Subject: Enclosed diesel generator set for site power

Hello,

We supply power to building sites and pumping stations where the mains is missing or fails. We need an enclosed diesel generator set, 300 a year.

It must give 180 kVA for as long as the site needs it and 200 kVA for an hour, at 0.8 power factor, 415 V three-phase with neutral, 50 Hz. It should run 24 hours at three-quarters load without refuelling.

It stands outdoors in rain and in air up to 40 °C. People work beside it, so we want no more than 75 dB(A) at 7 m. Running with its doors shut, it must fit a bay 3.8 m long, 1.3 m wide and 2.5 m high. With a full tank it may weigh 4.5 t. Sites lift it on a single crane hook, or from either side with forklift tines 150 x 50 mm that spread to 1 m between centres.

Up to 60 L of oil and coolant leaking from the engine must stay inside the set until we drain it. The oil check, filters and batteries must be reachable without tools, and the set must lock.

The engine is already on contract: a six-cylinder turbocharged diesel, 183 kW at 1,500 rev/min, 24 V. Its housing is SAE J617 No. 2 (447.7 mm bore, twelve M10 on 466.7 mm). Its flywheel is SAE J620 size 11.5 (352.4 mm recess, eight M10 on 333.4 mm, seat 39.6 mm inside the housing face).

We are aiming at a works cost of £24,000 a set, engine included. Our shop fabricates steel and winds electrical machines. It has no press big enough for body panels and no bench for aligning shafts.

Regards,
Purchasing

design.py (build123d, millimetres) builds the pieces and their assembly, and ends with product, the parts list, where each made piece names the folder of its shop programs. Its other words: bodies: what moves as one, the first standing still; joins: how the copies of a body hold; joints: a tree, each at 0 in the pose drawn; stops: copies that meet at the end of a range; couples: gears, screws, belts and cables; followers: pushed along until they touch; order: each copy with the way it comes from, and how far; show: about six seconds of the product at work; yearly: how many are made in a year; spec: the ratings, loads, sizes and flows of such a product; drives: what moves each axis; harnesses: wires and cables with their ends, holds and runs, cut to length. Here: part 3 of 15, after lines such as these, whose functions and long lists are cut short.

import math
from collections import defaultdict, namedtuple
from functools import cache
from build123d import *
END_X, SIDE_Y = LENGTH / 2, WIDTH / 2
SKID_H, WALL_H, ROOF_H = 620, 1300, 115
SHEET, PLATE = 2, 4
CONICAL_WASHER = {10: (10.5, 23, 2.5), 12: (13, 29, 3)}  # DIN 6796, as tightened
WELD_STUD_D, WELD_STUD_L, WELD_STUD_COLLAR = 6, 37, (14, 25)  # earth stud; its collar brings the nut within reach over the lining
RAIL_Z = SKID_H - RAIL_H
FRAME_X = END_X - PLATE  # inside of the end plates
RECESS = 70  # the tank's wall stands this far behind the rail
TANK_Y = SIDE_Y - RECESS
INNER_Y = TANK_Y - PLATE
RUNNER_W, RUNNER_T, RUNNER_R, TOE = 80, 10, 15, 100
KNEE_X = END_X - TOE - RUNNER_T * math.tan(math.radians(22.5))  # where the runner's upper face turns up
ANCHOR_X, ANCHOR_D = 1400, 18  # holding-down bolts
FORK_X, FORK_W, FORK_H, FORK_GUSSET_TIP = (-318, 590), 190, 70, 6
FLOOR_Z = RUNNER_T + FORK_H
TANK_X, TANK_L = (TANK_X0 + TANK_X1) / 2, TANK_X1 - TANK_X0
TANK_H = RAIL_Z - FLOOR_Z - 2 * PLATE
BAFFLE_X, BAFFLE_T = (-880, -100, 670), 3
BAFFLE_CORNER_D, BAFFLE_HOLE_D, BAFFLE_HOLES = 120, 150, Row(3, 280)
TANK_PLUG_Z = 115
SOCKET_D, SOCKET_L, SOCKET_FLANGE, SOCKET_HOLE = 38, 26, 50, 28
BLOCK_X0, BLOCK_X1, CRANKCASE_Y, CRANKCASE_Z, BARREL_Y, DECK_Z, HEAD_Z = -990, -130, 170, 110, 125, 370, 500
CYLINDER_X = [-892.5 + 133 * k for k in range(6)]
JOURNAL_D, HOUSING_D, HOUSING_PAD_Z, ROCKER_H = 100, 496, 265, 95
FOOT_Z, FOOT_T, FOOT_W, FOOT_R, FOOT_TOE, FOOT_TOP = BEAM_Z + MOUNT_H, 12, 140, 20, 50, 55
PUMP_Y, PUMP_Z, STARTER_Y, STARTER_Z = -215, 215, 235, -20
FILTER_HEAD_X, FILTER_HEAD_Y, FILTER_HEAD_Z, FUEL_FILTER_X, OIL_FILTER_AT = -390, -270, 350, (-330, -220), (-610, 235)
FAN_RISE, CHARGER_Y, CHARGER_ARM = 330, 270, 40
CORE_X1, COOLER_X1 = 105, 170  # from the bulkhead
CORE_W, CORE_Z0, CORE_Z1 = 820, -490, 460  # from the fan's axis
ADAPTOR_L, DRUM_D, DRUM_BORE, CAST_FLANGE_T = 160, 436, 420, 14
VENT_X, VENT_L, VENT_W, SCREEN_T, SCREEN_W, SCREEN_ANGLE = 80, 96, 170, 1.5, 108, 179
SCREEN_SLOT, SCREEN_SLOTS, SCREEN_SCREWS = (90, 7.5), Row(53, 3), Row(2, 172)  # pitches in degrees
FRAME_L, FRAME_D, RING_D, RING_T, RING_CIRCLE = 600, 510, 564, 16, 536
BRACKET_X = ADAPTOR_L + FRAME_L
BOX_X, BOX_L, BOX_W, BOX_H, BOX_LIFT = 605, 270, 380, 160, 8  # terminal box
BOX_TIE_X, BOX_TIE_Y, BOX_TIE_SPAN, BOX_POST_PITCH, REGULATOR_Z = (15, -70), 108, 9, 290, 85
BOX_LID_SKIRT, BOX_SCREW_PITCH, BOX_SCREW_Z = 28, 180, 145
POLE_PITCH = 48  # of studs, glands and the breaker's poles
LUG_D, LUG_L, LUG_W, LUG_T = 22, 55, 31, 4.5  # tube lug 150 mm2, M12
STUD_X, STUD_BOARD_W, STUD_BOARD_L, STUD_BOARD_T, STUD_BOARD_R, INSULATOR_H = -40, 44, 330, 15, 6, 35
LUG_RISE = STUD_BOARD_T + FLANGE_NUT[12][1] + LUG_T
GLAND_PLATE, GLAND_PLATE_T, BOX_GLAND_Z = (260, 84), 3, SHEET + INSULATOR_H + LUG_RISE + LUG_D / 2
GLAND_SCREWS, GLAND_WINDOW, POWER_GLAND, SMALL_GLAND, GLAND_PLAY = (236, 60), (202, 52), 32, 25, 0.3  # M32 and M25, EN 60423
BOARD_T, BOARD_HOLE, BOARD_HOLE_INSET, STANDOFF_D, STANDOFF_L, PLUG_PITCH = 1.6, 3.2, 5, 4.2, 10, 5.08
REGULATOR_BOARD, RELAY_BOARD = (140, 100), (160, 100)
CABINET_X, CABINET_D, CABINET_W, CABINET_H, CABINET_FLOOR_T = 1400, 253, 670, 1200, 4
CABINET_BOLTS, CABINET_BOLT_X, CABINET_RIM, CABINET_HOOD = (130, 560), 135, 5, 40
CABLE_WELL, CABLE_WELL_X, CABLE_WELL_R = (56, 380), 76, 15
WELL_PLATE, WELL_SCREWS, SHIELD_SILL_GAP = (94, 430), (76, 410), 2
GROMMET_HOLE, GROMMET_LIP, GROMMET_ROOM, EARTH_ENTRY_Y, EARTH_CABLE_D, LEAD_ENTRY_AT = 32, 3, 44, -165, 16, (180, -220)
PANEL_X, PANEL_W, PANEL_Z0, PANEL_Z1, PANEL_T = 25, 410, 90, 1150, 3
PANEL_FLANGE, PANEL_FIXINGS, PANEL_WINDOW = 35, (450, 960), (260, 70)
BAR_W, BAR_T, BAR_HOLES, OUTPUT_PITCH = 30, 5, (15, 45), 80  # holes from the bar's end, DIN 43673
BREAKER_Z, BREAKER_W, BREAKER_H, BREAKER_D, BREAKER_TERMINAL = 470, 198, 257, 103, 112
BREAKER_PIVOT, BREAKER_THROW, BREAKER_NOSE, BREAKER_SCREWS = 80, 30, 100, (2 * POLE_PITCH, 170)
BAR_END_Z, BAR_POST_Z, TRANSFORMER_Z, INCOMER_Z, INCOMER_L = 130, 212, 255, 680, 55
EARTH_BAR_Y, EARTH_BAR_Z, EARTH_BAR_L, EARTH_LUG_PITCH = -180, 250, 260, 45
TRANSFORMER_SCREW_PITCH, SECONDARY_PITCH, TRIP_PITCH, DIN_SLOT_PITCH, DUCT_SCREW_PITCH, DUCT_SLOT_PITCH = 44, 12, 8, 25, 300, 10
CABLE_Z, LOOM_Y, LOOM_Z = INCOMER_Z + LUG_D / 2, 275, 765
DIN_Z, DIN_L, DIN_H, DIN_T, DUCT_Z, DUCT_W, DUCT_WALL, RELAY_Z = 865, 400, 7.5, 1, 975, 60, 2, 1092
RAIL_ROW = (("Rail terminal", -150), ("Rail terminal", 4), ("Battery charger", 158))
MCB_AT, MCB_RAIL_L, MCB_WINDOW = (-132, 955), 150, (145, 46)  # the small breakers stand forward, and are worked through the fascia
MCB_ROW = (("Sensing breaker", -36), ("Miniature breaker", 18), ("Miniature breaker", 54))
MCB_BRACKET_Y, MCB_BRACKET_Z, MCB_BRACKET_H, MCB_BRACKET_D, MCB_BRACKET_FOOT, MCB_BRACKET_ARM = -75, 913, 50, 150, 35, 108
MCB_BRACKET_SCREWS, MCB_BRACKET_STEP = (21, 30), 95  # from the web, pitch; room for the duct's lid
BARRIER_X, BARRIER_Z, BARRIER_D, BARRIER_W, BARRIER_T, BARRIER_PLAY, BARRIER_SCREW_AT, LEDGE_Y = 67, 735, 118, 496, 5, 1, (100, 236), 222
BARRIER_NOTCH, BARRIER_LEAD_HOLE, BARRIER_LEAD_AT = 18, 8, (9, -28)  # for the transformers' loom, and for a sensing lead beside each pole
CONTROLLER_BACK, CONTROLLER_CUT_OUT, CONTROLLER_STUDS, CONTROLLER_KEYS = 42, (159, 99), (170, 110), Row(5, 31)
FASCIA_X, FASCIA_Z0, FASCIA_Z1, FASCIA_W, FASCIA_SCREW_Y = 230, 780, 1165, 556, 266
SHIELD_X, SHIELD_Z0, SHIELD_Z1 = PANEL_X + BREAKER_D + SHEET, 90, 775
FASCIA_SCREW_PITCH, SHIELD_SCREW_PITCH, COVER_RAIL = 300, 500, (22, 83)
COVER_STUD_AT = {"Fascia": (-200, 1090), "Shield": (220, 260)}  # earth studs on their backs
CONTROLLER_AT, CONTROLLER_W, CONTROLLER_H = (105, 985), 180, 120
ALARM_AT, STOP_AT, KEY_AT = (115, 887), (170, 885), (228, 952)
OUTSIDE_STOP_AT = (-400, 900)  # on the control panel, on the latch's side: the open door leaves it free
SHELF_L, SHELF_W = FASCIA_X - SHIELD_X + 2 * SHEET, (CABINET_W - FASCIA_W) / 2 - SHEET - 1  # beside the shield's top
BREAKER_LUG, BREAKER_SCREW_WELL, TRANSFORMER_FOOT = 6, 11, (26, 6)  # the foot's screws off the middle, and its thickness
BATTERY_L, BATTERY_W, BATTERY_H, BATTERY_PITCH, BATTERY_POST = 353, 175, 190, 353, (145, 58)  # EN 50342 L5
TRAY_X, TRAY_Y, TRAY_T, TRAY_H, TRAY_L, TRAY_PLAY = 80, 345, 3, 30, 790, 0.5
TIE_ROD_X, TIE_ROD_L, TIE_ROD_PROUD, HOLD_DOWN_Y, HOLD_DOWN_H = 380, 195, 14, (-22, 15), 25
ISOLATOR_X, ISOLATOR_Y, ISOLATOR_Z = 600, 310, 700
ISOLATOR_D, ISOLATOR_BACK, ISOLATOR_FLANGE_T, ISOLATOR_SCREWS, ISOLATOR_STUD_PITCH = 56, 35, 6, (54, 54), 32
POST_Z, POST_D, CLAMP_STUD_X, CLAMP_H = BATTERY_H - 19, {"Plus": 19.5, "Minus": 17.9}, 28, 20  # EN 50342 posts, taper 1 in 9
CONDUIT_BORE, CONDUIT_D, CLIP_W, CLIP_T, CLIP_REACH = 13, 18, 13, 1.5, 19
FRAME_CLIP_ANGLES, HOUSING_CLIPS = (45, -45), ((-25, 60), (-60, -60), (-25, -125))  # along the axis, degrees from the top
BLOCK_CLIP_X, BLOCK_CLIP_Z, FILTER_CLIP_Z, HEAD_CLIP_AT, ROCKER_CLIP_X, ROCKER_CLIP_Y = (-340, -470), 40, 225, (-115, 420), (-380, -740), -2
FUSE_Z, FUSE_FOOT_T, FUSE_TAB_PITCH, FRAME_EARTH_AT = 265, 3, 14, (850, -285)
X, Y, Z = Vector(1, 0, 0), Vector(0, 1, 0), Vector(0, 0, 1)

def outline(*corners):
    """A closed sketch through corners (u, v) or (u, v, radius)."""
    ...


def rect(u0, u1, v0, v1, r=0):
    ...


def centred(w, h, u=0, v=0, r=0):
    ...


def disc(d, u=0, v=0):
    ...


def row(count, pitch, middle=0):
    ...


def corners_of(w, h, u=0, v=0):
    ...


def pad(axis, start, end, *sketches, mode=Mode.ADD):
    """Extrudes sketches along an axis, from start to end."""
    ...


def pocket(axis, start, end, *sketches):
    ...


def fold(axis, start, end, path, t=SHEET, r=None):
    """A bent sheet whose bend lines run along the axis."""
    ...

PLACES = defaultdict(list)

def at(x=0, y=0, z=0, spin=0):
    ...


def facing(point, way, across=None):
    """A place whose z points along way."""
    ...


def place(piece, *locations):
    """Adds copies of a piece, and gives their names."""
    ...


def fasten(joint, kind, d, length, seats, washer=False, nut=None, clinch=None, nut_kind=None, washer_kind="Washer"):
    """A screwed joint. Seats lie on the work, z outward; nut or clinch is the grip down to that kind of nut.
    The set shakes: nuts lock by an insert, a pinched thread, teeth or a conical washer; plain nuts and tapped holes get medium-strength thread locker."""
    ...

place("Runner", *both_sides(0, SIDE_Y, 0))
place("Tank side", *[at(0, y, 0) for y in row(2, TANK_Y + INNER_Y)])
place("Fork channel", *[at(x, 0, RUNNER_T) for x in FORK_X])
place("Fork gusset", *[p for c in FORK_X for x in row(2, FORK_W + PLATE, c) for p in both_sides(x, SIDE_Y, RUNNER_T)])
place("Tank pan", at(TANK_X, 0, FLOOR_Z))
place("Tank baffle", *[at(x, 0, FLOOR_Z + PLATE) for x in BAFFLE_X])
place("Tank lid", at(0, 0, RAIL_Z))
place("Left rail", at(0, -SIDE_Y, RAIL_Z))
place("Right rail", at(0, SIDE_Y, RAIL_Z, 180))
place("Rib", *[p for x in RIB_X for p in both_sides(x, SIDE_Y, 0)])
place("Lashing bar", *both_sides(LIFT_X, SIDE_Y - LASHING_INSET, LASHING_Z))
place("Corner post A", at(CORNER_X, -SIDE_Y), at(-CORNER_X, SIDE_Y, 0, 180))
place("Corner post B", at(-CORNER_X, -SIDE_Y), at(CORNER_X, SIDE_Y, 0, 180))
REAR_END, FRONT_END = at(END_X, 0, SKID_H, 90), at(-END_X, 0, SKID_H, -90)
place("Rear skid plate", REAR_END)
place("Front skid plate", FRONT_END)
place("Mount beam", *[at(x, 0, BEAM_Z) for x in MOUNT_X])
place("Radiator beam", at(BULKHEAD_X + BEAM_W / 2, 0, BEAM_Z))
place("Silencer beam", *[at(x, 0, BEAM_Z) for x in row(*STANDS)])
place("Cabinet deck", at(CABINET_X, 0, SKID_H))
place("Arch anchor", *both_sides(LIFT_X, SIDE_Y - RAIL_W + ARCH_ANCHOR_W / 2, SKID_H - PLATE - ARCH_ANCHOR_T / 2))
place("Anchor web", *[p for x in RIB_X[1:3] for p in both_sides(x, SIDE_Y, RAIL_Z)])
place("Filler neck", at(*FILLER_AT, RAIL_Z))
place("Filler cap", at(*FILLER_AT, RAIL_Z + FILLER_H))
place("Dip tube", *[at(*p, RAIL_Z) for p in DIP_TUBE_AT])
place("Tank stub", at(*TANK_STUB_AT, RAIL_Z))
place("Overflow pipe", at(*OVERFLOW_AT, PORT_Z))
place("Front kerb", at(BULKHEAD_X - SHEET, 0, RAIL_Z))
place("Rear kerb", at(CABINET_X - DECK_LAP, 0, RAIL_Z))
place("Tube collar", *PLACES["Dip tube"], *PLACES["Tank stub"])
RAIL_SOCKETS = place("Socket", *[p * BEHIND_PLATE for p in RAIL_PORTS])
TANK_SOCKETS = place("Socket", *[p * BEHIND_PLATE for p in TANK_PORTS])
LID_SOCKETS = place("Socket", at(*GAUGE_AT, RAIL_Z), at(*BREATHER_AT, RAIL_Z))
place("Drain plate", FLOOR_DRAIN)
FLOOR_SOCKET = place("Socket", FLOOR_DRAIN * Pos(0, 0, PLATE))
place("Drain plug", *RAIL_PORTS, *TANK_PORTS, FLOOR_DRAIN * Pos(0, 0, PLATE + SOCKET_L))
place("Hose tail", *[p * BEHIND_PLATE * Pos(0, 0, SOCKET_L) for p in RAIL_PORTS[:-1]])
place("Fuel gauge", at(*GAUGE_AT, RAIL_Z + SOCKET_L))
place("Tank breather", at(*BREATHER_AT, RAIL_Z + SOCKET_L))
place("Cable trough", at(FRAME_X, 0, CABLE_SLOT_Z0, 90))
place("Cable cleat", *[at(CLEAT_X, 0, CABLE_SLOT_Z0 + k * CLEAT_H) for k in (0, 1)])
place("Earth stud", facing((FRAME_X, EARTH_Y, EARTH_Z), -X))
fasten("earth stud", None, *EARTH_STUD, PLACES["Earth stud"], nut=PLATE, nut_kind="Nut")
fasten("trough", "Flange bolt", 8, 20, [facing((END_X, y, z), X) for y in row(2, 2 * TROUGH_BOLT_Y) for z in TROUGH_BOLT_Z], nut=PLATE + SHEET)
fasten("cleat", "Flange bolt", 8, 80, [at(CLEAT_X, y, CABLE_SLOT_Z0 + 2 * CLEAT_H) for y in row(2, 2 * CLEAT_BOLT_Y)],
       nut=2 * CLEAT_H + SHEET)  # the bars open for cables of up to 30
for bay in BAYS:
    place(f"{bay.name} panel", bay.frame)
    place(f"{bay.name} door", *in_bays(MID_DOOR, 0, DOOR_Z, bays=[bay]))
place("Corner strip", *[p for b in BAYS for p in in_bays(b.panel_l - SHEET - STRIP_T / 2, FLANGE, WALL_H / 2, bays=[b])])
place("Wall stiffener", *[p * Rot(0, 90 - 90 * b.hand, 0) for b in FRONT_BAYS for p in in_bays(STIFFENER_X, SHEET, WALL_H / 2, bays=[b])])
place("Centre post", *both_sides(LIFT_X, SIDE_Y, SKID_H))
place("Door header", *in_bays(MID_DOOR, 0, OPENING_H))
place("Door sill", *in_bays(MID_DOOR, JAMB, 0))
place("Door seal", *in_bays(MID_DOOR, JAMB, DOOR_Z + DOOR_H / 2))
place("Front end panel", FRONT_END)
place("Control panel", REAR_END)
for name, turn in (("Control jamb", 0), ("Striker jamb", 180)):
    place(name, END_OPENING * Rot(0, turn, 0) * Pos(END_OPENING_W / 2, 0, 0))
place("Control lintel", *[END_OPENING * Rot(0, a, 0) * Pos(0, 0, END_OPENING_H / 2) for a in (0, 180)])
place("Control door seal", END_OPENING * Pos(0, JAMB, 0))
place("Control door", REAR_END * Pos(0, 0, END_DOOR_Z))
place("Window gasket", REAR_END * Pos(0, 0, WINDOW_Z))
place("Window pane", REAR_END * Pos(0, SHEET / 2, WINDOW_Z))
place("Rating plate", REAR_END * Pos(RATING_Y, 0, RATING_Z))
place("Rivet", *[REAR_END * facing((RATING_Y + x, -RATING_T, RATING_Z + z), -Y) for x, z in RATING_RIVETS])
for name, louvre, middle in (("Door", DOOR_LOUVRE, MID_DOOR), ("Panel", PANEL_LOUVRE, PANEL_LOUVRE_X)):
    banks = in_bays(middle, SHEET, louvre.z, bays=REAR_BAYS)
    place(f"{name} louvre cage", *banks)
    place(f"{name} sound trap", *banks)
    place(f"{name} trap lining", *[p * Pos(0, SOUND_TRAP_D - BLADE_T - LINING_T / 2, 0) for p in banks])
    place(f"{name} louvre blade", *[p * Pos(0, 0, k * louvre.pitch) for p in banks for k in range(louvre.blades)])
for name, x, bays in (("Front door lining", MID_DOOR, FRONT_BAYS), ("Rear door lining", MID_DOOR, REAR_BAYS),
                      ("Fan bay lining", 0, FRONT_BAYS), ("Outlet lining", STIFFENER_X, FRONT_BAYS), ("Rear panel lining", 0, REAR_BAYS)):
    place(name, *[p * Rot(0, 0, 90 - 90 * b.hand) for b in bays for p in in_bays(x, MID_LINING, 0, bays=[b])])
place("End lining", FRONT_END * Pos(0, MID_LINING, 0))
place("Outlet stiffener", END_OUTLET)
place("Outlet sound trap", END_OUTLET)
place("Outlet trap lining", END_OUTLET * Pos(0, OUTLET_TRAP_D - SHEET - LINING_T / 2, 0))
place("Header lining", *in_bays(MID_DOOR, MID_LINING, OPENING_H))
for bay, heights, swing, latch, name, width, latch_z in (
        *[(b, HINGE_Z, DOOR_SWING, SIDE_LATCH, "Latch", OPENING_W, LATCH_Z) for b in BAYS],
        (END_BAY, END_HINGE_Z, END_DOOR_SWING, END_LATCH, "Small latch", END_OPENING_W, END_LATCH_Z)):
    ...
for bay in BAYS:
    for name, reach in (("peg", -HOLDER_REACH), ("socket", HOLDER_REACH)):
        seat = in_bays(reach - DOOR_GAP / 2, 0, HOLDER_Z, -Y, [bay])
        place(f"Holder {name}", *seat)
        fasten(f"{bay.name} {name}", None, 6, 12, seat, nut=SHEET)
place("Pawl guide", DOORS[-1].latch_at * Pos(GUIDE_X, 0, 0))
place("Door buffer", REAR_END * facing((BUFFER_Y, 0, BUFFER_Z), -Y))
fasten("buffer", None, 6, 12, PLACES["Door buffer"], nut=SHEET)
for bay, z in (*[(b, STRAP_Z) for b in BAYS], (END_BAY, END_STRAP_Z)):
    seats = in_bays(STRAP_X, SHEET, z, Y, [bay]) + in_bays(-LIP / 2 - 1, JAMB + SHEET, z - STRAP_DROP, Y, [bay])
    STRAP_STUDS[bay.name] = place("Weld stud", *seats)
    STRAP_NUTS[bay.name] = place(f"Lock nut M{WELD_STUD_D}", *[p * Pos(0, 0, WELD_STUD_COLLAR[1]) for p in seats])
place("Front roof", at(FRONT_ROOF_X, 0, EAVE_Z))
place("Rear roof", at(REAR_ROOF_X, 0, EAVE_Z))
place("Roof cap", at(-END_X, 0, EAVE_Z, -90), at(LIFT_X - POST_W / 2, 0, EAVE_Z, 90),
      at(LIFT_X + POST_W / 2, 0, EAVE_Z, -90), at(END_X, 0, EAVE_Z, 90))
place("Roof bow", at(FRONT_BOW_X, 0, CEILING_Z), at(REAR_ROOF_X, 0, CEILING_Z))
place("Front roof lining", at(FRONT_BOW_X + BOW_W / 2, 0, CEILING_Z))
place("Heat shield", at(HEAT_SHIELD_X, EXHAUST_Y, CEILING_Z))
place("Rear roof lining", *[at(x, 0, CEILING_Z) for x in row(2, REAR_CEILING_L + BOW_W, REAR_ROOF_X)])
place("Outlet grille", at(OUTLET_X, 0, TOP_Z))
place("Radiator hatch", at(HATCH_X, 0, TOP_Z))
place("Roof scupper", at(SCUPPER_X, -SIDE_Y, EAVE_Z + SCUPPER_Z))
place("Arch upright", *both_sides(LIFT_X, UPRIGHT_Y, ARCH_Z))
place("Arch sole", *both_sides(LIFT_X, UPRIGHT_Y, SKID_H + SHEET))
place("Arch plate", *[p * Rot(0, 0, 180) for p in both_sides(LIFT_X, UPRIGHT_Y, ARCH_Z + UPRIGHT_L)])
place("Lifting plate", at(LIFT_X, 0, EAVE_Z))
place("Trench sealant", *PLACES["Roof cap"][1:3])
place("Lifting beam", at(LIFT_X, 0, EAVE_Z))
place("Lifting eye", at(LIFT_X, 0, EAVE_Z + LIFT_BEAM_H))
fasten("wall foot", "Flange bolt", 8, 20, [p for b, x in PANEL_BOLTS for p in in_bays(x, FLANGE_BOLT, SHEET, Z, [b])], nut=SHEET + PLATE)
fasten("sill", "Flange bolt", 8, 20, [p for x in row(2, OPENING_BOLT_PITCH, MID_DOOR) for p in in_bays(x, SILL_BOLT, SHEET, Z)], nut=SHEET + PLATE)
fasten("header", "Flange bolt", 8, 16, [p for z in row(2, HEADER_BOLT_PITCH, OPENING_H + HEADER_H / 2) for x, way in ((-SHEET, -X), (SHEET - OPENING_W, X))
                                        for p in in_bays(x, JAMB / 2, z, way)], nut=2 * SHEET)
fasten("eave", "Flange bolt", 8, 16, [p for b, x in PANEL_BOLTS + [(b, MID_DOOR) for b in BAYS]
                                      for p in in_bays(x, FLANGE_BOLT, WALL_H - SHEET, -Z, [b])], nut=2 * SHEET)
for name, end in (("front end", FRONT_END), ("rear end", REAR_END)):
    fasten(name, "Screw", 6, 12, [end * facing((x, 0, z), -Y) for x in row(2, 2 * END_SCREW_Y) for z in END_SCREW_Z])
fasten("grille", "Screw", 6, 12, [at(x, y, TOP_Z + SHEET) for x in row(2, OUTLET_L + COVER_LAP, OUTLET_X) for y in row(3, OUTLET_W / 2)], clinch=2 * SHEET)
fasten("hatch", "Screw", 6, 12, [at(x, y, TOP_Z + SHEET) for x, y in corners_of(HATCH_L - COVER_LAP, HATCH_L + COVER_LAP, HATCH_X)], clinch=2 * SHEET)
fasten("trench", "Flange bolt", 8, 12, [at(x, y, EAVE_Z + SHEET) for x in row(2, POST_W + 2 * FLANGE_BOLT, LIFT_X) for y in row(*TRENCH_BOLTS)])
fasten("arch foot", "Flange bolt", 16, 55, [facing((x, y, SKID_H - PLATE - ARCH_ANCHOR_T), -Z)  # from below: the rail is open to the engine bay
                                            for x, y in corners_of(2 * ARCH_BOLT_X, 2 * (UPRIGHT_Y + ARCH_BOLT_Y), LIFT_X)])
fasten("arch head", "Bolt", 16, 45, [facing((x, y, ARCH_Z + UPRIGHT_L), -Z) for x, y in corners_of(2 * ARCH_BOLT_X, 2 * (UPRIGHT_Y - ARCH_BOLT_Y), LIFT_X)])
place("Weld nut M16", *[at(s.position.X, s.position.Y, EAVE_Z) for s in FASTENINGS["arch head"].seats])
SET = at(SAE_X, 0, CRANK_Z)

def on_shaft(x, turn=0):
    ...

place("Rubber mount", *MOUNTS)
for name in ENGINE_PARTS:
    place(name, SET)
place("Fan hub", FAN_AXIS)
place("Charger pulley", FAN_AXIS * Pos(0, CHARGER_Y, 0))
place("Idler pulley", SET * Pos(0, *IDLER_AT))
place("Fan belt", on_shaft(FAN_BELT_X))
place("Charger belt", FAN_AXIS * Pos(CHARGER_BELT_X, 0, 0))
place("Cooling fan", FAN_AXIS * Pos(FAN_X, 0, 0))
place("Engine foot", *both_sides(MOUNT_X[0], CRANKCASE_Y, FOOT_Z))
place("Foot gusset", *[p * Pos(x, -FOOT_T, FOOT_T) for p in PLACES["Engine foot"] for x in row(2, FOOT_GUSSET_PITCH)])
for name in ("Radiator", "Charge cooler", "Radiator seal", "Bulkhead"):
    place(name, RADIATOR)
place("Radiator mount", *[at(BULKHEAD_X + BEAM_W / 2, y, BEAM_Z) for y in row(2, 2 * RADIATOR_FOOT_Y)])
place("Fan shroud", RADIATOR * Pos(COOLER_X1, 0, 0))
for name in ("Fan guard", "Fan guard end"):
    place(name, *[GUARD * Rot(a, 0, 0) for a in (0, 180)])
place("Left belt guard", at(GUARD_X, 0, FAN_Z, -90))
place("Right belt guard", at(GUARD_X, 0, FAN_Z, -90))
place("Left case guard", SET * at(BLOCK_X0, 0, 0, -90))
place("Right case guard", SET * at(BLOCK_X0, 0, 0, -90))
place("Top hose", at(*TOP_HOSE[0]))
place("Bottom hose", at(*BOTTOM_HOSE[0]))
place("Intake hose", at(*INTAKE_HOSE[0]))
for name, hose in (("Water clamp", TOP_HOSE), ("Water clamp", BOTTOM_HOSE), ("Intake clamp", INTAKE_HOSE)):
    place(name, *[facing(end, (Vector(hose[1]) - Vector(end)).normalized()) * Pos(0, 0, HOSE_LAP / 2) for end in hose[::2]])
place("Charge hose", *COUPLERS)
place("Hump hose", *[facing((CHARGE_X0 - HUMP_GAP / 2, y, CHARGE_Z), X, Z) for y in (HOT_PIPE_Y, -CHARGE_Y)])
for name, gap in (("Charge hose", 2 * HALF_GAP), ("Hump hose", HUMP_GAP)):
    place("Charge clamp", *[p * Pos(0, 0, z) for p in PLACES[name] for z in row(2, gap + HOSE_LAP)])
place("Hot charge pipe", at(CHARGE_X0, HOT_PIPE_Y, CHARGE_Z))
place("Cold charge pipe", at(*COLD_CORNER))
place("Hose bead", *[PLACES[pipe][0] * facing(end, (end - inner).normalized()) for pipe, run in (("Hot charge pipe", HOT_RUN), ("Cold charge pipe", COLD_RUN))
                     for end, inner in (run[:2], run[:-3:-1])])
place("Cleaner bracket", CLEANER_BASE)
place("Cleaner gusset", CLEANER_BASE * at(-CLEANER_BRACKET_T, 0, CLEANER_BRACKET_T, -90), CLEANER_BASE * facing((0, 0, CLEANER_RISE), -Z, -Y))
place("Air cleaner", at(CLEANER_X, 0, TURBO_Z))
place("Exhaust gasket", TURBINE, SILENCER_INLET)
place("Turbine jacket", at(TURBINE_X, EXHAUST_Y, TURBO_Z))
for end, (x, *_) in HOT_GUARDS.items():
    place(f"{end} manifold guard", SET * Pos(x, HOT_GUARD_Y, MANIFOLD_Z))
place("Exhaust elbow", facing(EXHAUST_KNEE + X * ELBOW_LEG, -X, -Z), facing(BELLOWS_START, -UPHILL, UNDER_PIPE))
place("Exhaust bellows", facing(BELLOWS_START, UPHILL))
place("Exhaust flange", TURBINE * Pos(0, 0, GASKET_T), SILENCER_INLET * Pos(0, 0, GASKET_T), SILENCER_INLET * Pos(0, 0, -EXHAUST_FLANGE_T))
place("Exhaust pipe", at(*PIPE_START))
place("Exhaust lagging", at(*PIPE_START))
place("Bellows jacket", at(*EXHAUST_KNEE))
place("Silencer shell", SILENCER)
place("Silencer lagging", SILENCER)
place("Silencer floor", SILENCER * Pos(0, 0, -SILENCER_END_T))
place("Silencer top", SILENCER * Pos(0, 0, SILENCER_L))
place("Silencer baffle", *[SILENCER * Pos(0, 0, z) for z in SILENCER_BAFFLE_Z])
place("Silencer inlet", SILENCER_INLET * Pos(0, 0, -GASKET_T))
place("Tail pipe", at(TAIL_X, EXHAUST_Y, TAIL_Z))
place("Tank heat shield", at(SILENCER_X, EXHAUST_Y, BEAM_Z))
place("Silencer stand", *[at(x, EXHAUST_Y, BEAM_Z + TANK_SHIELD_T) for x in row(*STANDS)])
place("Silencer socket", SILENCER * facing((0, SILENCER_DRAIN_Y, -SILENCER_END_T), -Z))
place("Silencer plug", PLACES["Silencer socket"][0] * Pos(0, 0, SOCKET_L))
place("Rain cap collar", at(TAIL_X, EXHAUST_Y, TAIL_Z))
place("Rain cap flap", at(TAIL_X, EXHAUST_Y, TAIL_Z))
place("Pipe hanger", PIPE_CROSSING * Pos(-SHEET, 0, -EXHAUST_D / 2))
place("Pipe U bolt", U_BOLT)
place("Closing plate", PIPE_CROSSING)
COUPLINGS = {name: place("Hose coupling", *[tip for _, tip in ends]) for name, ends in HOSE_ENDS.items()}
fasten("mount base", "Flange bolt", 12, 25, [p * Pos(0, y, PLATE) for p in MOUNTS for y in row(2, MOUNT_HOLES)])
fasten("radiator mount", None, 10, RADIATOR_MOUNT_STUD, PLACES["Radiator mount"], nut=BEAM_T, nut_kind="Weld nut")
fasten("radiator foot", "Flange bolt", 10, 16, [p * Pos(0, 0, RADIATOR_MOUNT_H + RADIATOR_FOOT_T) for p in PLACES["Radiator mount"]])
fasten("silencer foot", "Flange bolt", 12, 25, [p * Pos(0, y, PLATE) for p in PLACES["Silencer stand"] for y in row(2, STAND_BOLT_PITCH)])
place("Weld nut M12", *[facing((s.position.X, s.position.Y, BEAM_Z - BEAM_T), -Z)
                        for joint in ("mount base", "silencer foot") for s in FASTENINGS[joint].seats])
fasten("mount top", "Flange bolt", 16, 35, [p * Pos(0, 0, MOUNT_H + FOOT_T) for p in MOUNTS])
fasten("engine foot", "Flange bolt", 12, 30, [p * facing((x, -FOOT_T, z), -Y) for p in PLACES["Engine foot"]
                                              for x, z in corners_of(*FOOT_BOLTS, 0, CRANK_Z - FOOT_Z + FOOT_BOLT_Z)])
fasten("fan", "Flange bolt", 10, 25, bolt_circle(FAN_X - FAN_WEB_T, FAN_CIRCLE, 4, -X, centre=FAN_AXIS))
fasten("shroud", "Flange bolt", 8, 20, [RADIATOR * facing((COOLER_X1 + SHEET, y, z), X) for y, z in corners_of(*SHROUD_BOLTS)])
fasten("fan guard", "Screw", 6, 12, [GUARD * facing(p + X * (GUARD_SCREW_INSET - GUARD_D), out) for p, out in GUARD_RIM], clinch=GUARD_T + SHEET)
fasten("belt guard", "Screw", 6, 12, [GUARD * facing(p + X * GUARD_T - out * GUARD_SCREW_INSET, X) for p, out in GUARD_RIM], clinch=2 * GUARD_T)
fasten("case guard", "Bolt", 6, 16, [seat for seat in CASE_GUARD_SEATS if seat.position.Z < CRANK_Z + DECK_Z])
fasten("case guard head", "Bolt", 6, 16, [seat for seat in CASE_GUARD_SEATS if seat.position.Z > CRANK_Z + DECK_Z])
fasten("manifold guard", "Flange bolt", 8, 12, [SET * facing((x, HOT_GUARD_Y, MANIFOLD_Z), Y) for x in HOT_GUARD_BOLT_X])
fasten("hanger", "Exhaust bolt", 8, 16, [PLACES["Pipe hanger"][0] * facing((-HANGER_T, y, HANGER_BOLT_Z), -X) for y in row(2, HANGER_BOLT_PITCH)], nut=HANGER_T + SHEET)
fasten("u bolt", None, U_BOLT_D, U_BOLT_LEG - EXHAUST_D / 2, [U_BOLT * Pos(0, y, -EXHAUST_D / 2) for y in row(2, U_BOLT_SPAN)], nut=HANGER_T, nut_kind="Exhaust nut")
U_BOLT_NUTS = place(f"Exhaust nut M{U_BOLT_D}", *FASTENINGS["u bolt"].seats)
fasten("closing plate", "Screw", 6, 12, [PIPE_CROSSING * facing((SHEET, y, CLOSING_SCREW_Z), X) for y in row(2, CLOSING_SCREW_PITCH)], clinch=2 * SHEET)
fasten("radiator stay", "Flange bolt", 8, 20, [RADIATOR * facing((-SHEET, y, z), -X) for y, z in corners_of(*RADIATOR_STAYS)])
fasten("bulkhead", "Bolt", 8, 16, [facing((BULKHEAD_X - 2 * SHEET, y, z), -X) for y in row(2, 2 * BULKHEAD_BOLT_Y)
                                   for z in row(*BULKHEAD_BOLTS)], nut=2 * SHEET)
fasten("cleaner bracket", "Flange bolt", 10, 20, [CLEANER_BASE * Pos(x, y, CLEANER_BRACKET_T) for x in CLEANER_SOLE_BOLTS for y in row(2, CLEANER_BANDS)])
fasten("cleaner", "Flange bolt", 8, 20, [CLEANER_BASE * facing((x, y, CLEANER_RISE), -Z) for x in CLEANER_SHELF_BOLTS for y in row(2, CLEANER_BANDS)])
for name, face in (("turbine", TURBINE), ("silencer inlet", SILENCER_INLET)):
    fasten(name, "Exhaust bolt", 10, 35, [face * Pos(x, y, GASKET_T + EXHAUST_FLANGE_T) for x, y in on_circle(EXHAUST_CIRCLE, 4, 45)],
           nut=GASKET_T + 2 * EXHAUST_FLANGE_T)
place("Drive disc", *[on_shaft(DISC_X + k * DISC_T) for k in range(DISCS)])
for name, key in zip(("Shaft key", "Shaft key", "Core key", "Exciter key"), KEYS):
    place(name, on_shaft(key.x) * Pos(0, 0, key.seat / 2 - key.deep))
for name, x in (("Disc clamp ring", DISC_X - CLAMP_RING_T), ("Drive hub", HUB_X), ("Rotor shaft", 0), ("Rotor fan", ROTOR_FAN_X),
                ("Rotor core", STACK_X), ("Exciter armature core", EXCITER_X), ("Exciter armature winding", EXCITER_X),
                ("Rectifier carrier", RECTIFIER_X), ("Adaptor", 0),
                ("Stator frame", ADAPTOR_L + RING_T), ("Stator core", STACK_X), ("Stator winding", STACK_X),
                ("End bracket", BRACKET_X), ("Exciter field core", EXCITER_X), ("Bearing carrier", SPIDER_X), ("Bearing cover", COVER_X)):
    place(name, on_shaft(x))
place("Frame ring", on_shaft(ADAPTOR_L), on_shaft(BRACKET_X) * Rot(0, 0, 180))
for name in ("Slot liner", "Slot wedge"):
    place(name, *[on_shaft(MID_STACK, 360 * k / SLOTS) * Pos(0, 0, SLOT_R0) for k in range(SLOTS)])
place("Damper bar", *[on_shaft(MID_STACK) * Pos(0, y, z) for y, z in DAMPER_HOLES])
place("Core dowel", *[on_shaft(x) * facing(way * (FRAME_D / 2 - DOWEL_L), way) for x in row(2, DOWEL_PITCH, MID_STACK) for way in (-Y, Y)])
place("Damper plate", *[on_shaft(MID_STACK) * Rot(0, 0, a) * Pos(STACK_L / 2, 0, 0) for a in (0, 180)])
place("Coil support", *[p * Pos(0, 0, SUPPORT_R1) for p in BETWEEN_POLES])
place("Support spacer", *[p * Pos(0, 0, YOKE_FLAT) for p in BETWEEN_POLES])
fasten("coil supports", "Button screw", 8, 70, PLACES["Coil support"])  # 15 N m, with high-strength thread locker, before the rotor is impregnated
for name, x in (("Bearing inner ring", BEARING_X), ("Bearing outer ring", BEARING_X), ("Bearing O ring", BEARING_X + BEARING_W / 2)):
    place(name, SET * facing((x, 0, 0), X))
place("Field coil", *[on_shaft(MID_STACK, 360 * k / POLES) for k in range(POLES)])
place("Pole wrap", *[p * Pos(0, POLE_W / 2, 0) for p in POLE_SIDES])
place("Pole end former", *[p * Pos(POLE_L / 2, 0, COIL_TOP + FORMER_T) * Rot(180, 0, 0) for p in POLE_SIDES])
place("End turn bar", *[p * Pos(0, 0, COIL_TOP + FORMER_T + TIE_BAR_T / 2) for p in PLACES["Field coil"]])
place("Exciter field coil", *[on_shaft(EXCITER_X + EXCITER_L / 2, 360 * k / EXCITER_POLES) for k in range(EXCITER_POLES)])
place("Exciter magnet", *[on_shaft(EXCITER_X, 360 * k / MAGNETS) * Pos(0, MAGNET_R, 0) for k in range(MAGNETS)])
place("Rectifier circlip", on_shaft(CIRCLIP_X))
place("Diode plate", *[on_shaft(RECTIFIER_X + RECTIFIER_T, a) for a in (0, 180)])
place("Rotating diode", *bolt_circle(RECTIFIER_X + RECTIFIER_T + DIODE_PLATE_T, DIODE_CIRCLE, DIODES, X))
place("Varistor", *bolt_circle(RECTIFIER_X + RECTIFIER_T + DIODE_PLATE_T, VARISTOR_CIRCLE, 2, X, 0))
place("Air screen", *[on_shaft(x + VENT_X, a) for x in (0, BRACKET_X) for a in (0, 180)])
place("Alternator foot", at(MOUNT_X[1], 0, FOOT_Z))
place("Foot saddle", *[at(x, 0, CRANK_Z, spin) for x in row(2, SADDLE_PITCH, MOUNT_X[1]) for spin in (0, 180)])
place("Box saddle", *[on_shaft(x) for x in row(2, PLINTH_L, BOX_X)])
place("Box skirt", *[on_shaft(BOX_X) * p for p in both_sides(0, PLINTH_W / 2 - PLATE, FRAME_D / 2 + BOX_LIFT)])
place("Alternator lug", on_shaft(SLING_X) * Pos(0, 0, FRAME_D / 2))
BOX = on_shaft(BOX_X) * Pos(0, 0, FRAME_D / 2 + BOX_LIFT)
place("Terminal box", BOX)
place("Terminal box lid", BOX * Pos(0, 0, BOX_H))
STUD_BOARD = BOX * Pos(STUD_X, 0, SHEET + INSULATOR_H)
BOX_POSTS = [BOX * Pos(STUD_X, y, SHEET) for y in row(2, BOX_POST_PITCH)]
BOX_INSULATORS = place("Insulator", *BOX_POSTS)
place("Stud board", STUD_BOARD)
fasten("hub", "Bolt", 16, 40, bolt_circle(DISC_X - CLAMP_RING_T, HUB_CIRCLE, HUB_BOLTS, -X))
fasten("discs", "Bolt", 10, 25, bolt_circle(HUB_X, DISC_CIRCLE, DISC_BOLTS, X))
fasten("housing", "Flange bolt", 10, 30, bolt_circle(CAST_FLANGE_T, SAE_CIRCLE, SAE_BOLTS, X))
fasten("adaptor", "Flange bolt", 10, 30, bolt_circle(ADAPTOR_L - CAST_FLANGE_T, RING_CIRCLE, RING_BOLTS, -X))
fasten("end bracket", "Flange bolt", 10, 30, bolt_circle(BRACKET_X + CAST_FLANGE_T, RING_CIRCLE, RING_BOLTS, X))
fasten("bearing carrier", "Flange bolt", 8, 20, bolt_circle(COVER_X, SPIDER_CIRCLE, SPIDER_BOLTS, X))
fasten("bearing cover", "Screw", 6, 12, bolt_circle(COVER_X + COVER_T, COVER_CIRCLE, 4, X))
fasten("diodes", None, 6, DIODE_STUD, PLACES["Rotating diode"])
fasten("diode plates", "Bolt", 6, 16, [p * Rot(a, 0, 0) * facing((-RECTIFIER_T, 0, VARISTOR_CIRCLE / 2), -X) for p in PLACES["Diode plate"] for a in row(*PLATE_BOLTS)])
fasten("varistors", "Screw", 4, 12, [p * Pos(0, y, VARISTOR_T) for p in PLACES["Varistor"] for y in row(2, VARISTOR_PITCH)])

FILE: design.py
fasten("screens", "Screw", 6, 10, [p * Rot(a, 0, 0) * Pos(0, 0, DRUM_D / 2 + SCREEN_T) for p in PLACES["Air screen"] for a in row(*SCREEN_SCREWS)])
fasten("box posts", "Bolt", 8, 12, [p * facing((0, 0, -SHEET), -Z) for p in BOX_POSTS])
fasten("stud board", "Bolt", 8, 25, [p * Pos(0, 0, INSULATOR_H + STUD_BOARD_T) for p in BOX_POSTS])
fasten("studs", "Bolt", 12, 60, [STUD_BOARD * facing((0, y, 0), -Z) for y in row(4, POLE_PITCH)], washer=True, nut=STUD_BOARD_T, nut_kind="Flange nut")
LUG_FACES = [STUD_BOARD * Pos(0, y, LUG_RISE) for y in row(4, POLE_PITCH)]  # the stator's lug and the cable's lie back to back
STATOR_LUGS, BOX_LUGS = place("Cable lug", *[p * Rot(180, 0, 0) for p in LUG_FACES]), place("Cable lug", *LUG_FACES)
STUD_WASHERS = place("Conical washer M12", *[p * Pos(0, 0, LUG_T) for p in LUG_FACES])
STUD_NUTS = place("Nut M12", *[p * Pos(0, 0, LUG_T + CONICAL_WASHER[12][2]) for p in LUG_FACES])
fasten("box lid", "Screw", 6, 12, [BOX * facing((x, s * (BOX_W / 2 + SHEET), BOX_SCREW_Z), Y * s) for x in row(2, BOX_SCREW_PITCH) for s in (-1, 1)], clinch=2 * SHEET)

# ---- Cabinet and batteries
CABINET = at(CABINET_X, 0, SKID_H)


def on_panel(y, z, x=0):
    """A place on the mounting plate: its x across, y upward, z toward the operator."""
    return CABINET * facing((PANEL_X + x, y, z), X)


def on_fascia(y, z):
    return on_panel(y, z, FASCIA_X - PANEL_X)


def behind(seat, depth):
    return seat * Pos(0, 0, -depth) * Rot(180, 0, 0)


for name in ("Cabinet floor", "Cabinet shell", "Mounting plate"):
    place(name, CABINET)
place("Cabinet top", CABINET * Pos(0, 0, CABINET_H))
place("Shield sill", CABINET * Pos(SHIELD_X - 2 * SHEET, 0, CABINET_FLOOR_T))
for name, y in zip(("Socket shelf", "Blank shelf"), row(2, CABINET_W - 2 * SHEET - SHELF_W)):
    place(name, CABINET * Pos(FASCIA_X - SHELF_L / 2, y, SHIELD_Z1))
WELL = CABINET * Pos(CABLE_WELL_X, 0, CABINET_FLOOR_T)
place("Load gland plate", WELL)
place("Blind grommet", *[WELL * Pos(0, y, 0) for y in row(4, OUTPUT_PITCH)], CABINET * Pos(*LEAD_ENTRY_AT))
place("Earth grommet", WELL * Pos(0, EARTH_ENTRY_Y, 0))
fasten("load gland plate", "Screw", 5, 12, [WELL * Pos(x, y, CABINET_FLOOR_T) for x, y in corners_of(*WELL_SCREWS)])
COVER_STUDS, COVER_NUTS = {}, {}
for name, x, z in (("Fascia", FASCIA_X, (FASCIA_Z0 + FASCIA_Z1) / 2), ("Shield", SHIELD_X, (SHIELD_Z0 + SHIELD_Z1) / 2)):
    place(name, CABINET * Pos(x, 0, 0))
    place(f"{name} rail", *[CABINET * Pos(x - SHEET, 0, z) * Rot(a, 0, 0) * Pos(0, CABINET_W / 2 - SHEET, 0) for a in (0, 180)])
    COVER_STUDS[name], = place("Weld stud", CABINET * facing((x - SHEET, *COVER_STUD_AT[name]), -X))
    COVER_NUTS[name], = place(f"Lock nut M{WELD_STUD_D}", PLACES["Weld stud"][-1] * Pos(0, 0, WELD_STUD_COLLAR[1]))
GLAND_PLATES = [BOX * facing((BOX_L / 2, 0, BOX_GLAND_Z), X), CABINET * facing((0, 0, CABLE_Z), -X)]
place("Gland plate", *GLAND_PLATES)
POWER_GLANDS = [p * Pos(x, 0, GLAND_PLATE_T) for p in GLAND_PLATES for x in row(4, POLE_PITCH)]
SMALL_GLANDS = [*[CABINET * facing((0, y, LOOM_Z), -X) for y in row(2, 2 * LOOM_Y)],
                CABINET * facing((0, -LOOM_Y, DUCT_Z), -X)]  # for the two looms, and for the outside stop's lead
place("Power gland", *POWER_GLANDS)
place("Power gland nut", *[behind(p, GLAND_PLATE_T) for p in POWER_GLANDS])
place("Small gland", *SMALL_GLANDS)
place("Small gland nut", *[behind(p, SHEET) for p in SMALL_GLANDS])
fasten("small glands", None, SMALL_GLAND, 8, SMALL_GLANDS)
place("Main breaker", on_panel(0, BREAKER_Z))
place("Breaker handle", on_panel(0, BREAKER_Z, BREAKER_PIVOT) * Rot(BREAKER_THROW / 2, 0, 0))
BAR_MID = INSULATOR_H + BAR_T / 2
for name in ("Inner output bar", "Outer output bar"):
    place(name, *[on_panel(0, BAR_END_Z, BAR_MID) * Rot(0, a, 0) for a in (0, 180)])
place("Incoming bar", *[on_panel(y, INCOMER_Z, INSULATOR_H) for y in row(4, POLE_PITCH)])
place("Current transformer", *[on_panel(y, TRANSFORMER_Z) for y in row(4, OUTPUT_PITCH)[1:]])
place("Earth bar", on_panel(EARTH_BAR_Y, EARTH_BAR_Z, INSULATOR_H))
BAR_POSTS = [*[on_panel(y, BAR_POST_Z) for y in row(4, OUTPUT_PITCH)], *[on_panel(EARTH_BAR_Y, z) for z in row(2, EARTH_BAR_L - BAR_W, EARTH_BAR_Z)]]
BAR_INSULATORS = place("Insulator", *BAR_POSTS)
place("DIN rail", on_panel(0, DIN_Z))
for name, y in RAIL_ROW:
    place(name, on_panel(y, DIN_Z, DIN_H))
MCB_RAIL = on_panel(*MCB_AT, MCB_BRACKET_D)
place("Breaker bracket", CABINET * Pos(PANEL_X, MCB_BRACKET_Y, 0))
place("Breaker rail", MCB_RAIL)
for name, y in MCB_ROW:
    place(name, MCB_RAIL * Pos(y, 0, DIN_H))
place("Barrier ledge", *[CABINET * Pos(0, 0, BARRIER_Z - PANEL_T / 2) * Rot(a, 0, 0) for a in (0, 180)])
BARRIER = CABINET * Pos(BARRIER_X, 0, BARRIER_Z)
place("Bar barrier", BARRIER)
BARRIER_LEADS = [(BARRIER_LEAD_AT[0], y) for y in row(4, POLE_PITCH, BARRIER_LEAD_AT[1])]
place("Wiring duct", on_panel(0, DUCT_Z))
place("Duct lid", on_panel(0, DUCT_Z, DUCT_W))
place("Controller", on_fascia(*CONTROLLER_AT))
DEVICES = {"Alarm lamp": on_fascia(*ALARM_AT), "Stop switch": on_fascia(*STOP_AT), "Key switch": on_fascia(*KEY_AT),
           "Transfer socket": behind(PLACES["Socket shelf"][0], 0)}
for name, seat in DEVICES.items():
    place(name, seat)
    place("Device nut", behind(seat, SHEET))
OUTSIDE_STOP = REAR_END * facing((OUTSIDE_STOP_AT[0], 0, OUTSIDE_STOP_AT[1]), -Y)
place("Stop switch", OUTSIDE_STOP)
place("Device nut", behind(OUTSIDE_STOP, SHEET))
place("Stop button", on_fascia(*STOP_AT), OUTSIDE_STOP)

BOARDS = {"Regulator board": (BOX * facing((-BOX_L / 2, 0, REGULATOR_Z), X), REGULATOR_BOARD), "Relay board": (on_panel(0, RELAY_Z, -PANEL_T), RELAY_BOARD)}
STANDOFFS = {}
for name, (far_face, (w, h)) in BOARDS.items():
    feet = [far_face * Pos(x, y, 0) for x, y in corners_of(w - 2 * BOARD_HOLE_INSET, h - 2 * BOARD_HOLE_INSET)]
    place(name, far_face * Pos(0, 0, STANDOFF_L))
    STANDOFFS[name] = place("Standoff", *feet)
    fasten(name, "Screw", 3, 6, [p * Pos(0, 0, STANDOFF_L + BOARD_T) for p in feet])
TRAY = at(TRAY_X, TRAY_Y, RAIL_Z)
place("Battery tray", TRAY)
place("Battery", *[TRAY * Pos(x, 0, TRAY_T) for x in row(2, BATTERY_PITCH)])
place("Battery clamp", TRAY * Pos(0, 0, TRAY_T + BATTERY_H))
TIE_SEATS = [TRAY * Pos(x, 0, 2 * TRAY_T + BATTERY_H) for x in row(2, 2 * TIE_ROD_X)]
place("Tie rod", *[p * Pos(0, 0, TIE_ROD_PROUD) for p in TIE_SEATS])
TIE_NUTS = place("Lock nut M8", *TIE_SEATS)
ISOLATOR = facing((ISOLATOR_X, ISOLATOR_Y, ISOLATOR_Z), Y, -X)
place("Isolator bracket", at(ISOLATOR_X, ISOLATOR_Y, RAIL_Z))
place("Battery isolator", ISOLATOR)
place("Isolator knob", ISOLATOR)

fasten("tie rods", None, 8, TIE_ROD_L - TIE_ROD_PROUD, TIE_SEATS, nut=3 * TRAY_T + BATTERY_H - TRAY_H)
fasten("isolator", "Screw", 5, 12, [ISOLATOR * Pos(x, y, ISOLATOR_FLANGE_T) for x, y in corners_of(*ISOLATOR_SCREWS)])
fasten("cabinet foot", "Flange bolt", 8, 20, [CABINET * Pos(x, y, CABINET_FLOOR_T) for x, y in corners_of(*CABINET_BOLTS, CABINET_BOLT_X)], nut=CABINET_FLOOR_T + PLATE)
fasten("mounting plate", "Bolt", 8, 16, [CABINET * facing((SHEET + PANEL_T, y, z), X) for y, z in corners_of(*PANEL_FIXINGS, 0, (PANEL_Z0 + PANEL_Z1) / 2)],
       nut=SHEET + PANEL_T, nut_kind="Flange nut")
for name, plate in zip(("box gland plate", "cabinet gland plate"), GLAND_PLATES):
    fasten(name, "Screw", 6, 12, [plate * Pos(x, y, GLAND_PLATE_T) for x, y in corners_of(*GLAND_SCREWS)], clinch=GLAND_PLATE_T + SHEET)
fasten("breaker", "Screw", 5, 12, [on_panel(y, z, BREAKER_LUG) for y, z in corners_of(*BREAKER_SCREWS, 0, BREAKER_Z)])
fasten("breaker terminals", "Bolt", 10, 25, [on_panel(y, z, INSULATOR_H + BAR_T) for y in row(4, POLE_PITCH) for z in row(2, 2 * BREAKER_TERMINAL, BREAKER_Z)],
       washer=True, washer_kind="Conical washer")
fasten("post feet", "Bolt", 8, 12, [behind(p, PANEL_T) for p in BAR_POSTS])
fasten("post heads", "Flange bolt", 8, 16, [p * Pos(0, 0, INSULATOR_H + BAR_T) for p in BAR_POSTS])
fasten("transformers", "Screw", 5, 12, [p * Pos(x, -TRANSFORMER_FOOT[0], TRANSFORMER_FOOT[1]) for p in PLACES["Current transformer"]
                                        for x in row(2, TRANSFORMER_SCREW_PITCH)])
fasten("load lugs", "Bolt", 10, 30, [on_panel(y, BAR_END_Z + BAR_HOLES[0], INSULATOR_H + BAR_T) for y in row(4, OUTPUT_PITCH)],
       washer=True, washer_kind="Conical washer", nut=BAR_T, nut_kind="Nut")
INCOMERS = [CABINET * at(PANEL_X + INSULATOR_H + INCOMER_L - BAR_HOLES[0], y, INCOMER_Z, 180) for y in row(4, POLE_PITCH)]
CABINET_LUGS = place("Cable lug", *INCOMERS)
fasten("incoming lugs", "Bolt", 12, 30, [behind(p, BAR_T) for p in INCOMERS], washer=True, washer_kind="Conical washer", nut=BAR_T + LUG_T, nut_kind="Nut")
fasten("earth lugs", "Bolt", 8, 20, [behind(on_panel(EARTH_BAR_Y, z, INSULATOR_H), 0) for z in row(4, EARTH_LUG_PITCH, EARTH_BAR_Z)], nut=BAR_T)
fasten("din rail", "Screw", 5, 12, [on_panel(y, DIN_Z, DIN_T) for y in row(2, DIN_L - DIN_SLOT_PITCH)])
fasten("breaker bracket", "Screw", 5, 12, [on_panel(MCB_BRACKET_Y + MCB_BRACKET_SCREWS[0], z, PANEL_T) for z in row(2, MCB_BRACKET_SCREWS[1], MCB_BRACKET_Z)])
fasten("breaker rail", "Screw", 5, 12, [MCB_RAIL * Pos(y, 0, DIN_T) for y in row(2, 3 * DIN_SLOT_PITCH)])
fasten("barrier", "Screw", 5, 12, [CABINET * Pos(BARRIER_SCREW_AT[0], y, BARRIER_Z + BARRIER_T) for y in row(2, 2 * BARRIER_SCREW_AT[1])])
fasten("duct", "Screw", 5, 12, [on_panel(y, DUCT_Z, DUCT_WALL) for y in row(2, DUCT_SCREW_PITCH)])
fasten("controller", None, 4, 10, [on_fascia(*p) for p in corners_of(*CONTROLLER_STUDS, *CONTROLLER_AT)], nut=SHEET)
fasten("fascia", "Screw", 6, 12, [on_fascia(*p) for p in corners_of(2 * FASCIA_SCREW_Y, FASCIA_SCREW_PITCH, 0, (FASCIA_Z0 + FASCIA_Z1) / 2)], clinch=2 * SHEET)
fasten("shield", "Screw", 6, 12, [on_panel(*p, SHIELD_X - PANEL_X) for p in corners_of(2 * FASCIA_SCREW_Y, SHIELD_SCREW_PITCH, 0, (SHIELD_Z0 + SHIELD_Z1) / 2)],
       clinch=2 * SHEET)


# ---- Sockets, terminal studs and clips of the wiring
def on_drum(x, d, angle):
    """A clip's seat on a round casing, at an angle from its top toward the left; the clip hangs over its screw."""
    return on_shaft(x, angle) * at(0, 0, d / 2, 0 if angle > 0 else 180)


SOCKETS = {"Engine block": facing((-290, -CRANKCASE_Y - 45, 5), -Y), "Cylinder head": at(-950, -20, HEAD_Z + 30),
           "Fuel gauge": facing((52, 0, 23), X, Z), "Radiator": facing((CORE_X1 + 35, -20, CORE_Z1 + 60), X),
           "Flywheel housing": facing((-100, -270, 0), -Y), "Injection pump": facing((-590, PUMP_Y + 25, PUMP_Z - 15), X)}  # in their pieces
STARTER_STUD, STARTER_TAB = facing((-320, STARTER_Y + 20, STARTER_Z + 90), -X), at(-270, STARTER_Y + 20, STARTER_Z + 107)
CHARGER_STUD, CHARGER_TAB = (facing((BLOCK_X0 + 160, CHARGER_Y + y, FAN_RISE), X) for y in (30, -25))
BLOCK_STUD = facing((-470, CRANKCASE_Y + 10, -70), Y)
place("Loom fuse", SET * facing((CYLINDER_X[-1], BARREL_Y, FUSE_Z), Y, X))
FUSE_TABS = at(0, 45, 14)
fasten("loom fuse", "Screw", 6, 10, [PLACES["Loom fuse"][0] * Pos(0, 0, FUSE_FOOT_T)])
ISOLATOR_STUDS = [behind(ISOLATOR * Pos(x, 0, 0), ISOLATOR_BACK) for x in row(2, ISOLATOR_STUD_PITCH)]
TERMINAL_NUTS = place("Lock nut M10", SET * STARTER_STUD, SET * BLOCK_STUD) + place("Lock nut M8", SET * CHARGER_STUD)
ISOLATOR_NUTS = place("Lock nut M10", *ISOLATOR_STUDS)
for pole, side, spins in (("Plus", 1, (180, 0)), ("Minus", -1, (0, 0))):
    place(f"{pole} clamp", *[p * at(side * BATTERY_POST[0], BATTERY_POST[1], POST_Z, spin) for p, spin in zip(PLACES["Battery"], spins)])
POST_NUTS = place("Lock nut M8", *[p * Pos(CLAMP_STUD_X, 0, CLAMP_H) for pole in POST_D for p in PLACES[f"{pole} clamp"]])
place("Post boot", *PLACES["Plus clamp"])
fasten("frame earth", "Bolt", 10, 30, [at(*FRAME_EARTH_AT, FOOT_Z + FOOT_T)], washer=True, nut=FOOT_T)
CLIPS = {}
for piece, seats in (("Frame ring", [on_drum(x, RING_D, a) for a in FRAME_CLIP_ANGLES for x in (BRACKET_X - RING_T / 2, ADAPTOR_L + RING_T / 2)]),
                     ("Stator frame", [on_drum(ADAPTOR_L + FRAME_L / 2, FRAME_D, a) for a in FRAME_CLIP_ANGLES]),
                     ("Flywheel housing", [on_drum(x, HOUSING_D, a) for x, a in HOUSING_CLIPS]),
                     ("Engine block", [*[SET * facing((x, -CRANKCASE_Y, BLOCK_CLIP_Z), -Y) for x in BLOCK_CLIP_X], SET * at(*OIL_FILTER_AT, FILTER_CLIP_Z)]),
                     ("Cylinder head", [SET * facing((BLOCK_X1, *HEAD_CLIP_AT), X, -Z)]),
                     ("Rocker cover", [SET * at(x, ROCKER_CLIP_Y, HEAD_Z + ROCKER_H, 180) for x in ROCKER_CLIP_X])):
    CLIPS[piece] = place("Loom clip", *seats)
    fasten(f"{piece} clips", "Screw", 6, 10, [p * Pos(0, 0, 2 * CLIP_T) for p in seats])


# ==== Skid and tank

def make_runner():
    tip, rise = FRAME_X, TOE - PLATE
    with BuildPart() as part:
        fold("Y", 0, RUNNER_W, [(-tip, rise), (TOE - END_X, 0), (END_X - TOE, 0), (tip, rise)], RUNNER_T, RUNNER_R)
        pocket("Z", 0, RUNNER_T, *[disc(ANCHOR_D, x, RECESS / 2) for x in row(2, 2 * ANCHOR_X)])
    return part.part


def make_tank_side():
    toe_z = RUNNER_T + FRAME_X - KNEE_X
    with BuildPart() as part:
        pad("Y", -PLATE / 2, PLATE / 2, outline((-KNEE_X, RUNNER_T, RUNNER_R), (KNEE_X, RUNNER_T, RUNNER_R), (FRAME_X, toe_z),
                                                (FRAME_X, RAIL_Z), (-FRAME_X, RAIL_Z), (-FRAME_X, toe_z)))
        pocket("Y", -PLATE, PLATE, *[centred(FORK_W, 2 * FLOOR_Z, x, 0, 2 * PLATE) for x in FORK_X])
        pocket("Y", -PLATE, PLATE, *[disc(SOCKET_HOLE, x, TANK_PLUG_Z) for x in FORK_X])
    return part.part


def make_fork_channel():
    with BuildPart() as part:
        fold("Y", -TANK_Y, TANK_Y, [(FORK_W / 2, 0), (FORK_W / 2, FORK_H), (-FORK_W / 2, FORK_H), (-FORK_W / 2, 0)], PLATE)
    return part.part


def make_fork_gusset():
    with BuildPart() as part:
        pad("X", -PLATE / 2, PLATE / 2, outline((0, 0), (RECESS, 0), (RECESS, FORK_H), (RECESS - FORK_GUSSET_TIP, FORK_H), (0, FORK_GUSSET_TIP)))
    return part.part


def make_tank_pan():
    half, top = TANK_L / 2, TANK_H + PLATE
    with BuildPart() as part:
        fold("Y", -INNER_Y, INNER_Y, [(-half, top), (-half, 0), (half, 0), (half, top)], PLATE)
    return part.part


def make_tank_baffle():
    with BuildPart() as part:
        pad("X", -BAFFLE_T / 2, BAFFLE_T / 2, rect(-INNER_Y, INNER_Y, 0, TANK_H))
        # fuel passes the lower corners, air the upper ones
        pocket("X", -BAFFLE_T, BAFFLE_T, *[disc(BAFFLE_CORNER_D, y, z) for y, z in corners_of(2 * INNER_Y, TANK_H, 0, TANK_H / 2)])
        pocket("X", -BAFFLE_T, BAFFLE_T, *[disc(BAFFLE_HOLE_D, y, TANK_H / 2) for y in row(*BAFFLE_HOLES)])
    return part.part
